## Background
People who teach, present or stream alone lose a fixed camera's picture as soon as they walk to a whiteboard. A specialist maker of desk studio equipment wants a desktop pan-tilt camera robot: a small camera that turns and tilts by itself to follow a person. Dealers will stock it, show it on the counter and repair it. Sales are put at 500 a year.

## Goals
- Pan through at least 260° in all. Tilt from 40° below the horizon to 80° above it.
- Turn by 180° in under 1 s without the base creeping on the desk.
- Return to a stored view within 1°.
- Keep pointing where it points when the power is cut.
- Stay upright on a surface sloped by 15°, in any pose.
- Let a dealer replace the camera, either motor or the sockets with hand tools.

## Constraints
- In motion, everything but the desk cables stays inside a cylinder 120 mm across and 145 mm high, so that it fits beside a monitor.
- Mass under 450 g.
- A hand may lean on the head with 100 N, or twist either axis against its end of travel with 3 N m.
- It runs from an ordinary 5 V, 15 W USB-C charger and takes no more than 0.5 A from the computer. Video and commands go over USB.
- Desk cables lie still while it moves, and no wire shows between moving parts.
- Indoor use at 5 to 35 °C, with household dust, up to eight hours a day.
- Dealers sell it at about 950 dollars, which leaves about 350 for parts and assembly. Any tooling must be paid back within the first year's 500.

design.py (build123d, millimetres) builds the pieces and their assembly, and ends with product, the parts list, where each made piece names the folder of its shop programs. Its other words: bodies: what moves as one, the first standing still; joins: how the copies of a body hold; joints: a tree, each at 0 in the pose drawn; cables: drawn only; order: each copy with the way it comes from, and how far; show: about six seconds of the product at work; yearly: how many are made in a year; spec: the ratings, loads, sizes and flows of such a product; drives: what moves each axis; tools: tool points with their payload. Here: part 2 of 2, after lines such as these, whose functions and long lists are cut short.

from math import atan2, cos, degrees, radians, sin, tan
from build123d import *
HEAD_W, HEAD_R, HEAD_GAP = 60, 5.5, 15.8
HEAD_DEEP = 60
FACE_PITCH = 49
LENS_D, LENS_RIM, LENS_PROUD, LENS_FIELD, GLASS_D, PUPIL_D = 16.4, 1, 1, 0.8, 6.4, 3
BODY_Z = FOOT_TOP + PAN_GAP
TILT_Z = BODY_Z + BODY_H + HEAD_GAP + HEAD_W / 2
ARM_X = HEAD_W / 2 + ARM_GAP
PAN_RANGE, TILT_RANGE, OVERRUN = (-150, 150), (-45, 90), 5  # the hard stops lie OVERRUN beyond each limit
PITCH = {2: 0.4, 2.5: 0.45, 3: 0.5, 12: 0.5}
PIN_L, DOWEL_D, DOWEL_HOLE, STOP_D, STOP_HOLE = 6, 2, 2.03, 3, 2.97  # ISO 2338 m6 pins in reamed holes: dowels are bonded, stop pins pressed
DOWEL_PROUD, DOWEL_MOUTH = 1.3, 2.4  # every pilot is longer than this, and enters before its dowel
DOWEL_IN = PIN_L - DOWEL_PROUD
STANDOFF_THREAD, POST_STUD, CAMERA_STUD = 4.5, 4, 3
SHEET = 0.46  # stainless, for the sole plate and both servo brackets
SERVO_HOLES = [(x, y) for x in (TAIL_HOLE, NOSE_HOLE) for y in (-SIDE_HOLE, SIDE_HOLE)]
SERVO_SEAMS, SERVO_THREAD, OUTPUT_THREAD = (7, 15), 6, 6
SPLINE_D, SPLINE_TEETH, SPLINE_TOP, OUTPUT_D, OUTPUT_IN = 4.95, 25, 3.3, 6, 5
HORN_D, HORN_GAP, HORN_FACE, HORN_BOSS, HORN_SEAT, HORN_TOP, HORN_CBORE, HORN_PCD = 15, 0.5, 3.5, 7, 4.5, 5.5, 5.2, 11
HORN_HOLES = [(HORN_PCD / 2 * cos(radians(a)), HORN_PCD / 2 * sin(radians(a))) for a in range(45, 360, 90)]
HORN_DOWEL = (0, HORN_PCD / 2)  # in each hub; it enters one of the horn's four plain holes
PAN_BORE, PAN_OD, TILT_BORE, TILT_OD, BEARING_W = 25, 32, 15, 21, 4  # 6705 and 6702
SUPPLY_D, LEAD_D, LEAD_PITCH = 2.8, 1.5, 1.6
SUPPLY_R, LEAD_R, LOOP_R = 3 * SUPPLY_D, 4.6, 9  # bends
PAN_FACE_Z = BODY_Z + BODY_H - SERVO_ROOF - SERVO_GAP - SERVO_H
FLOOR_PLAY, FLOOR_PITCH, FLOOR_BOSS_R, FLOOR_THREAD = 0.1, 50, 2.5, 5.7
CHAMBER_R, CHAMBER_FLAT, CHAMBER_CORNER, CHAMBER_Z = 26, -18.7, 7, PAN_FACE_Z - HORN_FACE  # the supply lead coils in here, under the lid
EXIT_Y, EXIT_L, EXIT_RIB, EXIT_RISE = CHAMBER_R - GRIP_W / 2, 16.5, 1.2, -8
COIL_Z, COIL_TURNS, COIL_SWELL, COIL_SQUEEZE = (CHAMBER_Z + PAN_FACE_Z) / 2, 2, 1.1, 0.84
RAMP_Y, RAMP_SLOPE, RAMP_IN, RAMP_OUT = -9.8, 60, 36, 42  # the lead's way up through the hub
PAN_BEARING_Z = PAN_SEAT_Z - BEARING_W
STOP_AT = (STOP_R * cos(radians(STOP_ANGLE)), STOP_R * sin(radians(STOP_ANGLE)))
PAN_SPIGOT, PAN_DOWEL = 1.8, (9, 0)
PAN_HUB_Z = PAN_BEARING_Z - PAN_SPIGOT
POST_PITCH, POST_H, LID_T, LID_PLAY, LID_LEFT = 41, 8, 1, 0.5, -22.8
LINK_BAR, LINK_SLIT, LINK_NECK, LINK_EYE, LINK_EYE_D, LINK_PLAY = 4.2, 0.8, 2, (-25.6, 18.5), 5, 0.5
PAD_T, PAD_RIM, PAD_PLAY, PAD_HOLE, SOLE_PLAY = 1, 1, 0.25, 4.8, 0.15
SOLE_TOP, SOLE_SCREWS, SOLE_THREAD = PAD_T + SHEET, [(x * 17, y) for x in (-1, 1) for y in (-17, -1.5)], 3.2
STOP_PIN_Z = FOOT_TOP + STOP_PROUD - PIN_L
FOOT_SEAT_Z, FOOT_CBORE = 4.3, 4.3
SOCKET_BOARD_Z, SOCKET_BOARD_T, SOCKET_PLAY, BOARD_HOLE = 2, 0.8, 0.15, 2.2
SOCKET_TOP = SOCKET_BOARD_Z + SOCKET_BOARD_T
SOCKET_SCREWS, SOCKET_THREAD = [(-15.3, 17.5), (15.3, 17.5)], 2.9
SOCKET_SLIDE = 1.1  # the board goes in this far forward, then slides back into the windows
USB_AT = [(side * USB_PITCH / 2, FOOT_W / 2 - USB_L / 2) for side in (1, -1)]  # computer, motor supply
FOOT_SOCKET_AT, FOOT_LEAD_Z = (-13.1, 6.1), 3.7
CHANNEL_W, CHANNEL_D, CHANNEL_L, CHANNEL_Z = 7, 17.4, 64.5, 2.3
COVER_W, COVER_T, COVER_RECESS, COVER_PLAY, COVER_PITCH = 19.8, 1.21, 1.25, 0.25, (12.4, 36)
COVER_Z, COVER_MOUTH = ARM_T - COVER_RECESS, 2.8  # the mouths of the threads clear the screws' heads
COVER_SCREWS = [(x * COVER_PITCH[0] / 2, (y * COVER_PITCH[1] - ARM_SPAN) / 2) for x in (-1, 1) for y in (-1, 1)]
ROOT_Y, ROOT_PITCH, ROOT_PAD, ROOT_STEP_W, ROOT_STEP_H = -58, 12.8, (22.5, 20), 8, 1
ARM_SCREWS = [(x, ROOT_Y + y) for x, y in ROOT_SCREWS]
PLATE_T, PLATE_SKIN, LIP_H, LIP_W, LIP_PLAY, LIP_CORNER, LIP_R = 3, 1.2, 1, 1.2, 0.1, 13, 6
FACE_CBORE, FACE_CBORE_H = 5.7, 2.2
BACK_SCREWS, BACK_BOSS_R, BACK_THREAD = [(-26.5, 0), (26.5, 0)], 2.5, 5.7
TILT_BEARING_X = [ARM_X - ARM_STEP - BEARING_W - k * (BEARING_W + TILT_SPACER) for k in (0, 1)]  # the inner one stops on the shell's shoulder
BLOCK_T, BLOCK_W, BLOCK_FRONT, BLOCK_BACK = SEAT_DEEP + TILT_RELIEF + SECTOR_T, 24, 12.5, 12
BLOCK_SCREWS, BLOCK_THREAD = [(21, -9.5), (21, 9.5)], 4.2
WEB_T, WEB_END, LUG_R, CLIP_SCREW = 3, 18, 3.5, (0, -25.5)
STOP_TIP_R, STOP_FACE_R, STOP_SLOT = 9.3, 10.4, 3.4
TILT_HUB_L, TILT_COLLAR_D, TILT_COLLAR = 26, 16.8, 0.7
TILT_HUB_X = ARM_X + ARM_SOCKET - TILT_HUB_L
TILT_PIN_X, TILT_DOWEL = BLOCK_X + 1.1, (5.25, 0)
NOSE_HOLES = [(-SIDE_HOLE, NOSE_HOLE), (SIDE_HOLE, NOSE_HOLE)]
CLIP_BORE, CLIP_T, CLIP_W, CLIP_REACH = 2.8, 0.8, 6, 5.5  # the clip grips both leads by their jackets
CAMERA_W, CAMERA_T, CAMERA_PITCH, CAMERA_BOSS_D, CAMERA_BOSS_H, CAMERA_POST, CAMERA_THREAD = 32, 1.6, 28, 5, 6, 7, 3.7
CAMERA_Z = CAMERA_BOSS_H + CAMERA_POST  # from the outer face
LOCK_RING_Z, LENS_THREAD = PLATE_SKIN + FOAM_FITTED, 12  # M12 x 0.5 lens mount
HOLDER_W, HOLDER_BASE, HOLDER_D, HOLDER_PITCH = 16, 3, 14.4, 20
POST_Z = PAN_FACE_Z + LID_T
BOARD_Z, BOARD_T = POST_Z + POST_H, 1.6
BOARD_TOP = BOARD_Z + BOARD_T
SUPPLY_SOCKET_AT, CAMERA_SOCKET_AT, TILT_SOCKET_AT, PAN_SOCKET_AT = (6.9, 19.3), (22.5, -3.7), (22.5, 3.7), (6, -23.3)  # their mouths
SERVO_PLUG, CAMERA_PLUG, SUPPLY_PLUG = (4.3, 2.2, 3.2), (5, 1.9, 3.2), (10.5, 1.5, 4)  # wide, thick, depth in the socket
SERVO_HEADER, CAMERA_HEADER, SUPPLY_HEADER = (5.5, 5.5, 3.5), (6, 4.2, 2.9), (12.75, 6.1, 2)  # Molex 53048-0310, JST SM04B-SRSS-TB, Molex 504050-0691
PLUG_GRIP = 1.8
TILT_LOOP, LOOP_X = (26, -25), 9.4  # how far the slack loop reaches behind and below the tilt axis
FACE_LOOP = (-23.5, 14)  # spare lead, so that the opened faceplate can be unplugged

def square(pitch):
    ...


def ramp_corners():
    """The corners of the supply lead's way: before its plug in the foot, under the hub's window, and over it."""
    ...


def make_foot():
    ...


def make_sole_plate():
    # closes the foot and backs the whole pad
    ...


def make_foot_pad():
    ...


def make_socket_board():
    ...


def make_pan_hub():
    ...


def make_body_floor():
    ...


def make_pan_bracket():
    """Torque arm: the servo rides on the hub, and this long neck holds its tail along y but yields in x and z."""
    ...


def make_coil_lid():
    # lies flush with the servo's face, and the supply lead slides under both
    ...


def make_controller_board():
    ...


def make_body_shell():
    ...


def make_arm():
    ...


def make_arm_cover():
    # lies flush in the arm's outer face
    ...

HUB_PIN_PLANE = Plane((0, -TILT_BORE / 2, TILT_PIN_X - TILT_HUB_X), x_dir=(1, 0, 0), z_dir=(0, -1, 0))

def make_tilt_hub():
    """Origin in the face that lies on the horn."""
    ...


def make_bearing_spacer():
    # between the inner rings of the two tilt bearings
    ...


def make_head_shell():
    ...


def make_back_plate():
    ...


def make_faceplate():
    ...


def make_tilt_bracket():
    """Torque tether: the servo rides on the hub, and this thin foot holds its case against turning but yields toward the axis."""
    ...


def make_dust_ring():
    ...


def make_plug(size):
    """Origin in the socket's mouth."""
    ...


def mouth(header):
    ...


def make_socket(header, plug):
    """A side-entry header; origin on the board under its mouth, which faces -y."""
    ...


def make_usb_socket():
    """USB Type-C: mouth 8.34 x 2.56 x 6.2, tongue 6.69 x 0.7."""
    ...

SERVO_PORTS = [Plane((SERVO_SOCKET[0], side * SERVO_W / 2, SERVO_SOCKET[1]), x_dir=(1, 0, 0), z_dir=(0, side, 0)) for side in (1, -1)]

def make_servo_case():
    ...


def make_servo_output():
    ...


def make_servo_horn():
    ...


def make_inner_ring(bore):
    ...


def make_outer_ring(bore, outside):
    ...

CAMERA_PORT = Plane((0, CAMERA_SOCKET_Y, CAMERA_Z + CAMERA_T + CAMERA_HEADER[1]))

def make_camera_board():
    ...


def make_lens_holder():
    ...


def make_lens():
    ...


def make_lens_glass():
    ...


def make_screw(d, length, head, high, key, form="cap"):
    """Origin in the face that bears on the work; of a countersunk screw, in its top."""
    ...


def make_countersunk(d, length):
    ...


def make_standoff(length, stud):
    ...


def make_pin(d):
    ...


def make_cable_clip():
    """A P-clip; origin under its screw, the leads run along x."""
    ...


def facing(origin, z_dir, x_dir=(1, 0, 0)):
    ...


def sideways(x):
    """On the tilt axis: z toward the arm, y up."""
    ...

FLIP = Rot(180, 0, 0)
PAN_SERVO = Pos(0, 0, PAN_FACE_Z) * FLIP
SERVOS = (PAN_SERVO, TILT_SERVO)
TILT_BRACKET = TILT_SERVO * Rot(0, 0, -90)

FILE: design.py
ARM, TILT_HUB = sideways(ARM_X), sideways(TILT_HUB_X)
HEAD = facing((0, 0, TILT_Z), (0, -1, 0))
FACE = facing((0, -HEAD_DEEP / 2, TILT_Z), (0, 1, 0))
BACK = facing((0, HEAD_DEEP / 2, TILT_Z), (0, -1, 0))
CLIP = HEAD * Pos(*CLIP_SCREW, -WEB_T / 2) * Rot(0, 180, 0)
SUPPLY_SOCKETS = (Pos(*FOOT_SOCKET_AT, SOCKET_TOP), Pos(*SUPPLY_SOCKET_AT, BOARD_TOP) * Rot(0, 0, -90))
SERVO_SOCKETS = (Pos(*PAN_SOCKET_AT, BOARD_TOP) * Rot(0, 0, -90), Pos(*TILT_SOCKET_AT, BOARD_TOP) * Rot(0, 0, 90))
CAMERA_SOCKET = Pos(*CAMERA_SOCKET_AT, BOARD_TOP) * Rot(0, 0, 90)
SUPPLY_PLUGS = [socket * mouth(SUPPLY_HEADER).location for socket in SUPPLY_SOCKETS]
SERVO_PLUGS = [place for socket, servo in zip(SERVO_SOCKETS, SERVOS) for place in (socket * mouth(SERVO_HEADER).location, servo * SERVO_PORTS[0].location)]
CAMERA_PLUGS = [CAMERA_SOCKET * mouth(CAMERA_HEADER).location, FACE * CAMERA_PORT.location]


# ================================================================ leads
def tail(plug):
    """Where the wires leave a plug."""
    return tuple((plug * Pos(0, 0, PLUG_GRIP)).position)


def listed(points):
    points = [p for p, q in zip(points, points[1:]) if (p[1] - q[1]).length > 0.7] + points[-1:]
    return [[body, [round(v, 2) for v in spot], [round(v, 3) for v in way]] for body, spot, way in points]


def run(*turns, radius=LEAD_R):
    """Points and directions of a lead that is bent round corners (body, point[, radius])."""
    spots = [Vector(turn[1]) for turn in turns]
    ways = [(b - a).normalized() for a, b in zip(spots, spots[1:])]
    out = [(turns[0][0], spots[0], ways[0])]
    for before, turn, spot, a, b in zip(turns, turns[1:], spots[1:], ways, ways[1:]):
        reach = (*turn[2:], radius)[0] * tan(radians(a.get_angle(b) / 2))
        out += [(before[0], spot - a * reach, a), (turn[0], spot + b * reach, b)]
    return out + [(turns[-1][0], spots[-1], ways[-1])]


def supply_lead():
    """From the socket board up through the hub's window, in a clock spring round the horn, and over a half turn down to the controller."""
    start, end, (turn, rise, top) = tail(SUPPLY_PLUGS[0]), tail(SUPPLY_PLUGS[1]), ramp_corners()
    onward = Vector(top) + Vector(SUPPLY_R, 0).rotate(Axis.Z, RAMP_OUT)
    up = run(*[("foot", spot) for spot in ((*start[:2], FOOT_LEAD_Z), turn, rise, top, onward)], radius=SUPPLY_R)[:-1]
    first = up[-1][1]
    inner, begin = Vector(first.X, first.Y).length, degrees(atan2(first.Y, first.X))
    sweep = 90 + 360 * COIL_TURNS - begin

    def on_coil(share):
        at = Vector(inner + (EXIT_Y - inner) * share ** COIL_SWELL, 0).rotate(Axis.Z, begin + share * sweep)
        return Vector(at.X * (1 - (1 - COIL_SQUEEZE) * share * (at.X < 0)), at.Y, COIL_Z)

    steps = 9 * COIL_TURNS + 1
    coil = [("foot" if k < steps / 2 else "body", on_coil(k / steps), (on_coil(k / steps + 0.001) - on_coil(k / steps)).normalized()) for k in range(1, steps)]
    back, high, low, ease = EXIT_RISE - SUPPLY_R, COIL_Z + 2 * SUPPLY_R, BOARD_TOP + SUPPLY_D / 2, 3.6
    out = run(*[("body", spot) for spot in ((0, EXIT_Y, COIL_Z), (back, EXIT_Y, COIL_Z), (back, EXIT_Y, high), (EXIT_RISE + ease, EXIT_Y, high), (end[0] - ease, end[1], low), (*end[:2], low))], radius=SUPPLY_R)
    return listed(up + coil + out)


def in_clip(x, side):
    """The leads pass the clip one above the other, squeezed in its bore."""
    middle = (CLIP * Pos(0, CLIP_REACH, CLIP_BORE / 2 + CLIP_T)).position
    return x, middle.Y, middle.Z + side * CLIP_BORE / 4


def head_lead(plug, side, *rest):
    """From the controller out of the root's window, up the arm's channel, through the tilt hub, round a slack loop in the head and through the clip."""
    (x, y, z), (back, low), lane = tail(plug), TILT_LOOP, side * LEAD_PITCH / 2
    root, rise, notch, hub = TILT_Z + ROOT_Y - 0.9, ARM_X + (CHANNEL_Z + COVER_Z) / 2, LOOP_X + lane, TILT_Z + 0.9
    in_body = [(x, y, z), (rise, y, root), (rise, lane, root + CHANNEL_D), (rise, lane, hub), (notch, lane, hub)]
    slack = [(notch, back, hub), (notch, back, TILT_Z + low)]
    return listed(run(*[("body", spot) for spot in in_body], *[("head", spot, LOOP_R) for spot in slack], *[("head", spot) for spot in (in_clip(notch, side), *rest)]))


def camera_lead():
    x, y, z = tail(CAMERA_PLUGS[1])
    return head_lead(CAMERA_PLUGS[0], -1, in_clip(FACE_LOOP[0], -1), (*FACE_LOOP, z - 2), (x, FACE_LOOP[1], z), (x, y, z))


def tilt_lead():
    x, y, z = tail(SERVO_PLUGS[3])
    held = in_clip(-CLIP_W, 1)
    return head_lead(SERVO_PLUGS[2], 1, held, (x, y, held[2]), (x, y, z))


def pan_lead():
    start, end = tail(SERVO_PLUGS[0]), tail(SERVO_PLUGS[1])
    return listed(run(("body", start), ("body", (start[0] - 3, *start[1:])), ("body", (end[0], start[1] + 2, end[2])), ("body", end)))


# ================================================================ the robot
if __name__ == "__main__":
    dowel, stop_pin = make_pin(DOWEL_D), make_pin(STOP_D)
    cap_screw, bracket_screw, cover_screw = make_screw(2, 5, 3.8, 2, 1.5), make_screw(2, 4, 3.8, 2, 1.5), make_countersunk(2, 5)
    servo_case, servo_output, servo_horn = make_servo_case(), make_servo_output(), make_servo_horn()
    usb_socket, supply_socket, servo_socket = make_usb_socket(), make_socket(SUPPLY_HEADER, SUPPLY_PLUG), make_socket(SERVO_HEADER, SERVO_PLUG)
    supply_plug, servo_plug, camera_plug = make_plug(SUPPLY_PLUG), make_plug(SERVO_PLUG), make_plug(CAMERA_PLUG)
    horn_screw, back_screw = make_screw(2.5, 6, 5, 0.8, 1.5), make_countersunk(2, 8)
    wafer_screw, foot_screw, face_screw = make_screw(2, 3, 4, 0.5, 1.3), make_screw(2, 10, 3.8, 2, 1.5), make_screw(3, 8, 5.5, 2, 2)
    floor_screw, hub_screw, arm_screw = make_countersunk(2, 10), make_countersunk(2, 30), make_countersunk(2.5, 8)
    board_standoff, camera_standoff = make_standoff(POST_H, POST_STUD), make_standoff(CAMERA_POST, CAMERA_STUD)
    tilt_inner, tilt_outer = make_inner_ring(TILT_BORE), make_outer_ring(TILT_BORE, TILT_OD)
    assembly = Compound(children=[
        Location() * make_foot(),  # Foot-1
        Pos(0, 0, PAD_T) * make_sole_plate(),  # Sole plate-1
        *[Pos(x, y, PAD_T) * FLIP * wafer_screw for x, y in SOLE_SCREWS],  # Sole screw
        Location() * make_foot_pad(),  # Foot pad-1
        Pos(0, 0, SOCKET_BOARD_Z) * make_socket_board(),  # Socket board-1
        *[Pos(x, y, SOCKET_TOP) * usb_socket for x, y in USB_AT],  # USB socket
        *[Pos(x, y, SOCKET_BOARD_Z) * FLIP * wafer_screw for x, y in SOCKET_SCREWS],  # Socket board screw
        Pos(*STOP_AT, STOP_PIN_Z) * stop_pin,  # Stop pin-1
        Pos(0, 0, PAN_HUB_Z) * make_pan_hub(),  # Pan hub-1
        Pos(*PAN_DOWEL, PAN_HUB_Z - DOWEL_PROUD) * dowel,  # Dowel-1
        Pos(*HORN_DOWEL, CHAMBER_Z - DOWEL_IN) * dowel,  # Dowel-2
        *[Pos(x, y, FOOT_SEAT_Z) * FLIP * foot_screw for x, y in HORN_HOLES],  # Foot screw
        Pos(0, 0, PAN_BEARING_Z) * make_inner_ring(PAN_BORE),  # Pan bearing inner-1
        Pos(0, 0, PAN_BEARING_Z) * make_outer_ring(PAN_BORE, PAN_OD),  # Pan bearing outer-1
        Pos(0, 0, BODY_Z) * make_body_floor(),  # Body floor-1
        Pos(0, 0, PAN_FACE_Z) * make_coil_lid(),  # Coil lid-1
        Pos(0, 0, PAN_FACE_Z - SHEET) * make_pan_bracket(),  # Pan bracket-1
        Pos(*LINK_EYE, PAN_FACE_Z) * bracket_screw,  # Bracket screw-1
        *[servo * servo_case for servo in SERVOS],  # Servo case
        *[servo * servo_output for servo in SERVOS],  # Servo output
        *[servo * servo_horn for servo in SERVOS],  # Servo horn
        *[servo * Pos(0, 0, HORN_SEAT) * horn_screw for servo in SERVOS],  # Horn screw
        *[PAN_SERVO * Pos(x, y, SHEET) * cap_screw for x, y in SERVO_HOLES[:2]],  # Pan servo screw
        *[TILT_BRACKET * Pos(x, y, SHEET) * cap_screw for x, y in NOSE_HOLES],  # Tilt servo screw
        *[Pos(x, y, POST_Z) * board_standoff for x, y in square(POST_PITCH)],  # Board standoff
        Pos(0, 0, BOARD_Z) * make_controller_board(),  # Controller board-1
        *[Pos(x, y, BOARD_TOP) * cap_screw for x, y in square(POST_PITCH)],  # Board screw
        *[place * supply_socket for place in SUPPLY_SOCKETS],  # Supply socket
        *[place * servo_socket for place in SERVO_SOCKETS],  # Servo socket
        CAMERA_SOCKET * make_socket(CAMERA_HEADER, CAMERA_PLUG),  # Camera socket-1
        *[place * supply_plug for place in SUPPLY_PLUGS],  # Supply plug
        *[place * servo_plug for place in SERVO_PLUGS],  # Servo plug
        *[place * camera_plug for place in CAMERA_PLUGS],  # Camera plug
        Pos(0, 0, BODY_Z) * make_body_shell(),  # Body shell-1
        *[Pos(x, y, BODY_Z) * FLIP * floor_screw for x, y in square(FLOOR_PITCH)],  # Floor screw
        ARM * make_arm(),  # Arm-1
        *[ARM * Pos(x, y, CHANNEL_Z) * arm_screw for x, y in ARM_SCREWS],  # Arm screw
        ARM * Pos(0, 0, COVER_Z) * make_arm_cover(),  # Arm cover-1
        *[ARM * Pos(x, y, COVER_Z + COVER_T) * cover_screw for x, y in COVER_SCREWS],  # Cover screw
        TILT_HUB * make_tilt_hub(),  # Tilt hub-1
        TILT_HUB * Pos(*TILT_DOWEL, TILT_HUB_L - DOWEL_IN) * dowel,  # Dowel-3
        TILT_HUB * Pos(*HORN_DOWEL, -DOWEL_PROUD) * dowel,  # Dowel-4
        TILT_HUB * HUB_PIN_PLANE.location * Pos(0, 0, STOP_TIP_R - TILT_BORE / 2 - PIN_L) * stop_pin,  # Stop pin-2
        *[ARM * Pos(x, y, CHANNEL_Z) * hub_screw for x, y in HORN_HOLES],  # Hub screw
        *[sideways(x) * tilt_inner for x in TILT_BEARING_X],  # Tilt bearing inner
        *[sideways(x) * tilt_outer for x in TILT_BEARING_X],  # Tilt bearing outer
        sideways(TILT_BEARING_X[0]) * FLIP * make_bearing_spacer(),  # Bearing spacer-1
        HEAD * make_head_shell(),  # Head shell-1
        TILT_BRACKET * make_tilt_bracket(),  # Tilt bracket-1
        HEAD * Pos(*BLOCK_SCREWS[0], BLOCK_FRONT + SHEET) * bracket_screw,  # Bracket screw-2
        HEAD * Pos(*BLOCK_SCREWS[1], BLOCK_FRONT + SHEET) * bracket_screw,  # Bracket screw-3
        CLIP * make_cable_clip(),  # Cable clip-1
        CLIP * Pos(0, 0, 2 * CLIP_T) * make_screw(3, 5, 5.5, 3, 2.5),  # Clip screw-1
        FACE * make_faceplate(),  # Faceplate-1
        FACE * Pos(0, 0, PLATE_SKIN) * make_dust_ring(),  # Dust ring-1
        *[FACE * Pos(x, y, CAMERA_BOSS_H) * camera_standoff for x, y in square(CAMERA_PITCH)],  # Camera standoff
        FACE * make_camera_board(),  # Camera board-1
        FACE * make_lens_holder(),  # Lens holder-1
        FACE * make_lens(),  # Lens-1
        FACE * make_lens_glass(),  # Lens glass-1
        *[FACE * Pos(x, y, CAMERA_Z + CAMERA_T) * cap_screw for x, y in square(CAMERA_PITCH)],  # Camera screw
        *[FACE * Pos(x, y, FACE_CBORE_H) * FLIP * face_screw for x, y in square(FACE_PITCH)],  # Face screw
        BACK * make_back_plate(),  # Back plate-1
        *[BACK * Pos(x, y) * FLIP * back_screw for x, y in BACK_SCREWS],  # Back screw
    ])


def copies(name, last, first=1):
    return [f"{name}-{k}" for k in range(first, last + 1)]


def thread(d, start, end, male=False, at=(0, 0)):
    return {"male": male, "d": d, "pitch": PITCH[d], "from": [*at, start], "to": [*at, end]}


def made(folder, material, finish, threads=None):
    return {"folder": folder, "material": material, "finish": finish, **({"threads": threads} if threads else {})}


def bought(name, material, finish, grams, threads=None):
    return {"bought": name, "material": material, "finish": finish, "grams": grams, **({"threads": threads} if threads else {})}


def put(names, way, travel):
    return {"put": [names] if isinstance(names, str) else names, "from": list(way), "travel": travel}


ALUMINIUM, SHEET_ALUMINIUM, STAINLESS, BLACK = "aluminium 6061-T6", "aluminium 5052-H32", "stainless steel 304", "black anodised"
SERVO = "coreless bus servo 34 x 20 x 23, 5 V 1.2 A, metal gearbox 320:1, 12-bit magnetic encoder"
CAMERA = "USB board camera 32 x 32 with M12 lens, 5 V 0.25 A"
BEARING_6705, BEARING_6702 = "ball bearing 6705-2RS, 25 x 32 x 4", "ball bearing 6702-2Z, 15 x 21 x 4"
ABOVE, BELOW, RIGHT, LEFT, FRONT, REAR = (0, 0, 1), (0, 0, -1), (1, 0, 0), (-1, 0, 0), (0, -1, 0), (0, 1, 0)
DRIVE = {"rated": 0.22, "peak": 0.88, "speed": 438, "brake": False}

product = {
    "name": "Whitebox desktop pan-tilt camera robot",
    "yearly": 500,
    "pieces": {
        "Foot": made("foot", "mild steel S235", "black paint"),
        "Sole plate": made("sole_plate", STAINLESS, "stainless steel"),
        "Foot pad": made("foot_pad", "silicone", "black rubber"),
        "Socket board": made("socket_board", "FR4", "green"),
        "Pan hub": made("pan_hub", ALUMINIUM, "aluminium"),
        "Body floor": made("body_floor", ALUMINIUM, BLACK),
        "Pan bracket": made("pan_bracket", STAINLESS, "stainless steel"),
        "Coil lid": made("coil_lid", "acetal (POM)", "white plastic"),
        "Controller board": made("controller_board", "FR4", "green"),
        "Body shell": made("body_shell", ALUMINIUM, BLACK),
        "Arm": made("arm", ALUMINIUM, BLACK),
        "Arm cover": made("arm_cover", SHEET_ALUMINIUM, BLACK),
        "Tilt hub": made("tilt_hub", ALUMINIUM, "aluminium"),
        "Bearing spacer": made("bearing_spacer", ALUMINIUM, "aluminium"),
        "Head shell": made("head_shell", ALUMINIUM, BLACK),
        "Tilt bracket": made("tilt_bracket", STAINLESS, "stainless steel"),
        "Faceplate": made("faceplate", ALUMINIUM, BLACK),
        "Back plate": made("back_plate", ALUMINIUM, BLACK),
        "Dust ring": made("dust_ring", "foam", "black foam"),
        "Servo case": bought(SERVO, "PA6-GF30", "dark grey plastic", 19.7, [thread(2, 0, -SERVO_THREAD, at=at) for at in SERVO_HOLES]),
        "Servo output": bought(SERVO, "steel", "steel", 1.3, [thread(2.5, SPLINE_TOP, SPLINE_TOP - OUTPUT_THREAD)]),
        "Servo horn": bought("servo horn 25T, disc 15 with four M2 and four plain 2 mm holes", "aluminium", "aluminium", 1.3, [thread(2, HORN_FACE, HORN_GAP, at=at) for at in HORN_HOLES]),
        "Pan bearing inner": bought(BEARING_6705, "steel", "steel", 2.6),
        "Pan bearing outer": bought(BEARING_6705, "steel", "steel", 4.5),
        "Tilt bearing inner": bought(BEARING_6702, "steel", "steel", 1.4),
        "Tilt bearing outer": bought(BEARING_6702, "steel", "steel", 2.1),
        "Camera board": bought(CAMERA, "FR4", "#143c28 plastic", 4),
        "Lens holder": bought(CAMERA, "PC", "black plastic", 1.5, [thread(LENS_THREAD, LOCK_RING_Z, CAMERA_Z)]),
        "Lens": bought(CAMERA, "aluminium", "#0a0a0a matte paint", 4, [thread(LENS_THREAD, LOCK_RING_Z, CAMERA_Z - HOLDER_BASE, True)]),
        "Lens glass": bought(CAMERA, "glass", "#050508 gloss plastic", 0.2),
        "USB socket": bought("USB-C receptacle GCT USB4105, 16 pins, 5 A", "stainless steel 304", "stainless steel", 0.6),
        "Supply socket": bought("Molex Pico-Lock 1.5 header, 6 pins, 3 A", "PA6", "black plastic", 0.3),
        "Servo socket": bought("Molex PicoBlade side-entry header, 3 pins, 2 A", "PA6", "white plastic", 0.1),
        "Camera socket": bought("JST SH side-entry header, 4 pins, 1 A", "PA6", "white plastic", 0.1),
        "Supply plug": bought("Molex Pico-Lock 1.5 plug, 6 pins, AWG 24 to 32, 3 A", "PA6", "black plastic", 0.1),
        "Servo plug": bought("Molex PicoBlade plug, 3 pins, AWG 28, 2 A", "PA6", "white plastic", 0.1),
        "Camera plug": bought("JST SH plug, 4 pins, AWG 32, 1 A", "PA6", "white plastic", 0.1),
        "Cable clip": bought(f"nylon P-clip {CLIP_BORE}, for M3", "PA6", "black plastic", 0.1),
        "Board standoff": bought("hex standoff M2, 8 long, stud 4", "brass", "brass", 0.9, [thread(2, 0, -POST_STUD, True), thread(2, POST_H, POST_H - STANDOFF_THREAD)]),
        "Camera standoff": bought("hex standoff M2, 7 long, stud 3", "brass", "brass", 0.8, [thread(2, 0, -CAMERA_STUD, True), thread(2, CAMERA_POST, CAMERA_POST - STANDOFF_THREAD)]),
        "Face screw": bought("low-head socket screw DIN 7984 M3x8", "steel", "blackened steel", 0.7, [thread(3, 0, -8, True)]),
        "Horn screw": bought("wafer-head socket screw M2.5x6", "steel", "blackened steel", 0.3, [thread(2.5, 0, -6, True)]),
        **{name: bought("ultra-low-head socket screw M2x3", "steel", "blackened steel", 0.12, [thread(2, 0, -3, True)]) for name in ("Socket board screw", "Sole screw")},
        **{name: {"bought": size, "finish": "blackened steel"} for name, size in {
            "Foot screw": "ISO4762 M2x10", "Board screw": "ISO4762 M2x5", "Bracket screw": "ISO4762 M2x4", "Camera screw": "ISO4762 M2x5", "Tilt servo screw": "ISO4762 M2x5",
            "Pan servo screw": "ISO4762 M2x5", "Clip screw": "ISO4762 M3x5", "Cover screw": "ISO10642 M2x5", "Back screw": "ISO10642 M2x8", "Floor screw": "ISO10642 M2x10",
            "Hub screw": "ISO10642 M2x30", "Arm screw": "ISO10642 M2.5x8"}.items()},
        "Stop pin": {"bought": "ISO2338 3x6"},
        "Dowel": {"bought": "ISO2338 2x6"},
    },
    "bodies": {
        "foot": ["Foot-1", "Sole plate-1", *copies("Sole screw", 4), "Foot pad-1", "Socket board-1", *copies("USB socket", 2), "Supply socket-1", "Supply plug-1", *copies("Socket board screw", 2),
                 "Stop pin-1", "Pan hub-1", *copies("Dowel", 2), *copies("Foot screw", 4), "Pan bearing inner-1", "Servo output-1", "Servo horn-1", "Horn screw-1"],
        "body": ["Body floor-1", "Pan bearing outer-1", "Coil lid-1", "Pan bracket-1", "Bracket screw-1", "Servo case-1", *copies("Pan servo screw", 2), *copies("Board standoff", 4),
                 "Controller board-1", *copies("Board screw", 4), "Supply socket-2", *copies("Servo socket", 2), "Camera socket-1", "Supply plug-2", *copies("Servo plug", 3), "Camera plug-1",
                 "Body shell-1", *copies("Floor screw", 4), "Arm-1", *copies("Arm screw", 2), "Arm cover-1", *copies("Cover screw", 4), "Tilt hub-1", *copies("Dowel", 4, 3), "Stop pin-2",
                 *copies("Hub screw", 4), *copies("Tilt bearing inner", 2), "Bearing spacer-1", "Servo output-2", "Servo horn-2", "Horn screw-2"],
        "head": ["Head shell-1", *copies("Tilt bearing outer", 2), "Tilt bracket-1", *copies("Bracket screw", 3, 2), "Servo case-2", *copies("Tilt servo screw", 2), "Servo plug-4",
                 "Cable clip-1", "Clip screw-1", "Faceplate-1", "Dust ring-1", *copies("Camera standoff", 4), "Camera board-1", "Lens holder-1", "Lens-1", "Lens glass-1", "Camera plug-2",
                 *copies("Camera screw", 4), *copies("Face screw", 4), "Back plate-1", *copies("Back screw", 2)],
    },
    # Every screw in metal takes a drop of medium threadlocker.
    "joins": [
        ["Foot pad-1", "Sole plate-1", "glue"], ["Dust ring-1", "Faceplate-1", "glue"],  # self-adhesive
        ["Stop pin-1", "Foot-1", "press"], ["Stop pin-2", "Tilt hub-1", "press"],
        # retaining compound, set with the rings on their shoulders: a press fit would take the play out of rings this thin
        ["Pan bearing inner-1", "Pan hub-1", "glue"], ["Pan bearing outer-1", "Body floor-1", "glue"],
        *[[inner, "Tilt hub-1", "glue"] for inner in copies("Tilt bearing inner", 2)], *[[outer, "Head shell-1", "glue"] for outer in copies("Tilt bearing outer", 2)],
        *[[pin, "Pan hub-1", "glue"] for pin in copies("Dowel", 2)], *[[pin, "Tilt hub-1", "glue"] for pin in copies("Dowel", 4, 3)],
        *[[socket, "Socket board-1", "solder"] for socket in (*copies("USB socket", 2), "Supply socket-1")],
        *[[socket, "Controller board-1", "solder"] for socket in ("Supply socket-2", "Servo socket-1", "Servo socket-2", "Camera socket-1")],
        # the plugs hold by friction locks and latches, and come out again
        *[[plug, socket, "press"] for plug, socket in (
            ("Supply plug-1", "Supply socket-1"), ("Supply plug-2", "Supply socket-2"), ("Servo plug-1", "Servo socket-1"), ("Servo plug-2", "Servo case-1"),
            ("Servo plug-3", "Servo socket-2"), ("Servo plug-4", "Servo case-2"), ("Camera plug-1", "Camera socket-1"), ("Camera plug-2", "Camera board-1"))],
    ],
    "joints": [
        {"name": "pan", "type": "hinge", "on": "foot", "moves": "body", "at": [0, 0, PAN_BEARING_Z + BEARING_W / 2], "axis": [0, 0, 1], "range": list(PAN_RANGE)},
        {"name": "tilt", "type": "hinge", "on": "body", "moves": "head", "at": [(sum(TILT_BEARING_X) + BEARING_W) / 2, 0, TILT_Z], "axis": [-1, 0, 0], "range": list(TILT_RANGE)},
    ],
    # The ratings are the servo's own. It is set to give no more than its rated torque (12 N on a finger under the head),
    # and to speed up at 2000 deg/s2 at most, so that the foot does not turn on the desk.
    # Each encoder reads a whole turn; its zero is stored in the servo after a slow run to one hard stop.
    "drives": [{"joint": "pan", "by": ["Servo case-1", "Servo output-1"], **DRIVE}, {"joint": "tilt", "by": ["Servo case-2", "Servo output-2"], **DRIVE}],
    "tools": [{"on": "Lens-1", "at": [0, -HEAD_DEEP / 2 - LENS_PROUD, TILT_Z], "payload_kg": 0}],  # it carries only its own camera

    # Rails. Two USB-C sockets in the foot feed the six-core supply lead, which ends at J1 of the controller; the motors never draw on the computer.
    #   VBUS: the computer's socket (video and commands), 5 V 0.35 A, which any USB port gives; 0.5 A fuse in the foot, AWG 28 core.
    #   VMOT: the supply's socket, 5 V 3 A; 3 A fuse in the foot, AWG 24 pair. The CC core brings what that supply offers to the microcontroller U2.
    #   +5V: the higher of the two, through the diodes D2 and D3; feeds the hub U1 and, behind its own 0.5 A fuse F3, the camera (0.25 A).
    #   +3V3: regulator U4, 0.6 A; feeds U2 and the bus buffer U3.
    #   VSERVO: VMOT behind the switch Q1, which ramps up in 2 ms; 2.4 A with both servos stalled. U2 closes Q1 only on an offer of 3 A, or of 1.5 A
    #   with the servos' current limits halved, and opens it on a stall or a lost link. There is no stop button and no brake.
    # Pan servo and its encoder: own driver inside, 1.5 A fuse F2, J4, pan lead (1.2 A). Tilt servo and its encoder: own driver inside, 1.5 A fuse F1, J3, tilt lead (1.2 A).
    # Camera: port 1 of the hub, J2, camera lead.
    "cables": [
        {"d": SUPPLY_D, "finish": "black rubber", "through": supply_lead()},
        {"d": LEAD_D, "finish": "red rubber", "through": pan_lead()},
        {"d": LEAD_D, "finish": "red rubber", "through": tilt_lead()},
        {"d": LEAD_D, "finish": "grey rubber", "through": camera_lead()},
    ],
    "order": [
        # Bearing and hub are bonded against their shoulders. The supply lead's plug goes down through the hub's window, and the lead is coiled before the lid covers it.
        {"put": ["Body floor-1"]},
        put(["Pan bearing inner-1", "Pan bearing outer-1"], BELOW, 10),
        {"group": "pan hub", "steps": [{"put": ["Pan hub-1"]}, put("Dowel-1", BELOW, 8), put("Dowel-2", ABOVE, 8)]},
        put("@pan hub", ABOVE, 15),
        put("Coil lid-1", ABOVE, 8),
        put(copies("Board standoff", 4), ABOVE, 12),
        {"group": "pan drive", "steps": [
            {"put": ["Servo case-1", "Servo output-1"]}, put("Pan bracket-1", BELOW, 10), put(copies("Pan servo screw", 2), BELOW, 10),
            put("Servo horn-1", BELOW, 10), put("Horn screw-1", BELOW, 10)]},
        put("@pan drive", ABOVE, 20),
        {"group": "foot", "steps": [{"put": ["Foot-1"]}, put("Stop pin-1", ABOVE, 8)]},
        put("@foot", BELOW, 12),
        put(copies("Foot screw", 4), BELOW, 18),
        put("Bracket screw-1", ABOVE, 30),
        {"group": "socket unit", "steps": [{"put": ["Socket board-1"]}, put([*copies("USB socket", 2), "Supply socket-1"], ABOVE, 8), put("Supply plug-1", FRONT, 8)]},
        {"put": ["@socket unit"], "path": [[0, -SOCKET_SLIDE, 0], [0, 0, -12]]},
        put(copies("Socket board screw", 2), BELOW, 8),
        put("Sole plate-1", BELOW, 5),
        put(copies("Sole screw", 4), BELOW, 8),
        put("Foot pad-1", BELOW, 5),
        {"group": "controller", "steps": [{"put": ["Controller board-1"]}, put(["Supply socket-2", *copies("Servo socket", 2), "Camera socket-1"], ABOVE, 8)]},
        put("@controller", ABOVE, 20),
        put(copies("Board screw", 4), ABOVE, 22),
        {"put": ["Supply plug-2"], "path": [[-5, 0, 0], [0, 0, 20]]},
        {"put": ["Servo plug-1"], "path": [[-4, 0, 0], [0, 0, 20]]},
        put("Servo plug-2", FRONT, 24),
        put("Body shell-1", ABOVE, 32),
        put(copies("Floor screw", 4), BELOW, 20),
        # The head's two leads drop straight through the hub's bore and are laid into its notch before the drive closes it.
        {"group": "tilt hub", "steps": [
            {"put": ["Tilt hub-1"]}, put("Stop pin-2", BELOW, 8), put("Dowel-3", RIGHT, 8), put("Dowel-4", LEFT, 8), put(["Tilt bearing inner-2", "Tilt bearing outer-2"], RIGHT, 20),
            put("Bearing spacer-1", RIGHT, 16), put(["Tilt bearing inner-1", "Tilt bearing outer-1"], RIGHT, 10)]},
        {"group": "tilt drive", "steps": [
            {"put": ["Servo case-2", "Servo output-2"]}, put("Tilt bracket-1", RIGHT, 10), put(copies("Tilt servo screw", 2), RIGHT, 30), put("Servo horn-2", RIGHT, 30), put("Horn screw-2", RIGHT, 30)]},
        {"group": "head", "steps": [
            {"put": ["Head shell-1"]}, put("@tilt hub", RIGHT, 30), {"put": ["@tilt drive"], "path": [[-2.5, 0, 0], [0, -55, 0]]},
            put("Arm-1", RIGHT, 10), put(copies("Hub screw", 4), RIGHT, 35), put(copies("Bracket screw", 3, 2), FRONT, 25)]},
        put("@head", RIGHT, 70),
        put(copies("Arm screw", 2), RIGHT, 14),
        # With the body shut, they are plugged in through the root's window, laid in the open channel and clipped in the open head.
        put(["Servo plug-3", "Camera plug-1"], RIGHT, 20),
        put("Arm cover-1", RIGHT, 6),
        put(copies("Cover screw", 4), RIGHT, 8),
        {"put": ["Servo plug-4"], "path": [[0, 0, -5], [0, 25, 0]]},
        put("Cable clip-1", REAR, 30),
        put("Clip screw-1", REAR, 35),
        {"group": "face", "steps": [
            {"put": ["Faceplate-1"]}, put("Dust ring-1", REAR, 10), put(copies("Camera standoff", 4), REAR, 10),
            put(["Camera board-1", "Lens holder-1", "Lens-1", "Lens glass-1"], REAR, 25), put(copies("Camera screw", 4), REAR, 10), put("Camera plug-2", REAR, 8)]},
        put("@face", FRONT, 28),
        put(copies("Face screw", 4), FRONT, 12),
        put("Back plate-1", REAR, 10),
        put(copies("Back screw", 2), REAR, 12),
    ],
    "show": [
        {"move": {"pan": -70, "tilt": 20}, "seconds": 1},
        {"move": {"pan": 90, "tilt": 10}, "seconds": 2},
        {"move": {"pan": 30, "tilt": -35}, "seconds": 1},
        {"move": {"pan": -20, "tilt": 60}, "seconds": 1.2},
        {"move": {"pan": 0, "tilt": 0}, "seconds": 1},
    ],
    "spec": {"size": [65.6, 61, 115.3], "grams": 375, "volts": 5, "watts": 15,
             "loads": [{"on": "Head shell-1", "newtons": 100, "way": list(BELOW), "at": [0, 0, TILT_Z + HEAD_W / 2]},  # a hand leans on the head
                       {"joint": "pan", "newton_metres": 3}, {"joint": "tilt", "newton_metres": 3}]},  # or twists it against a stop
}
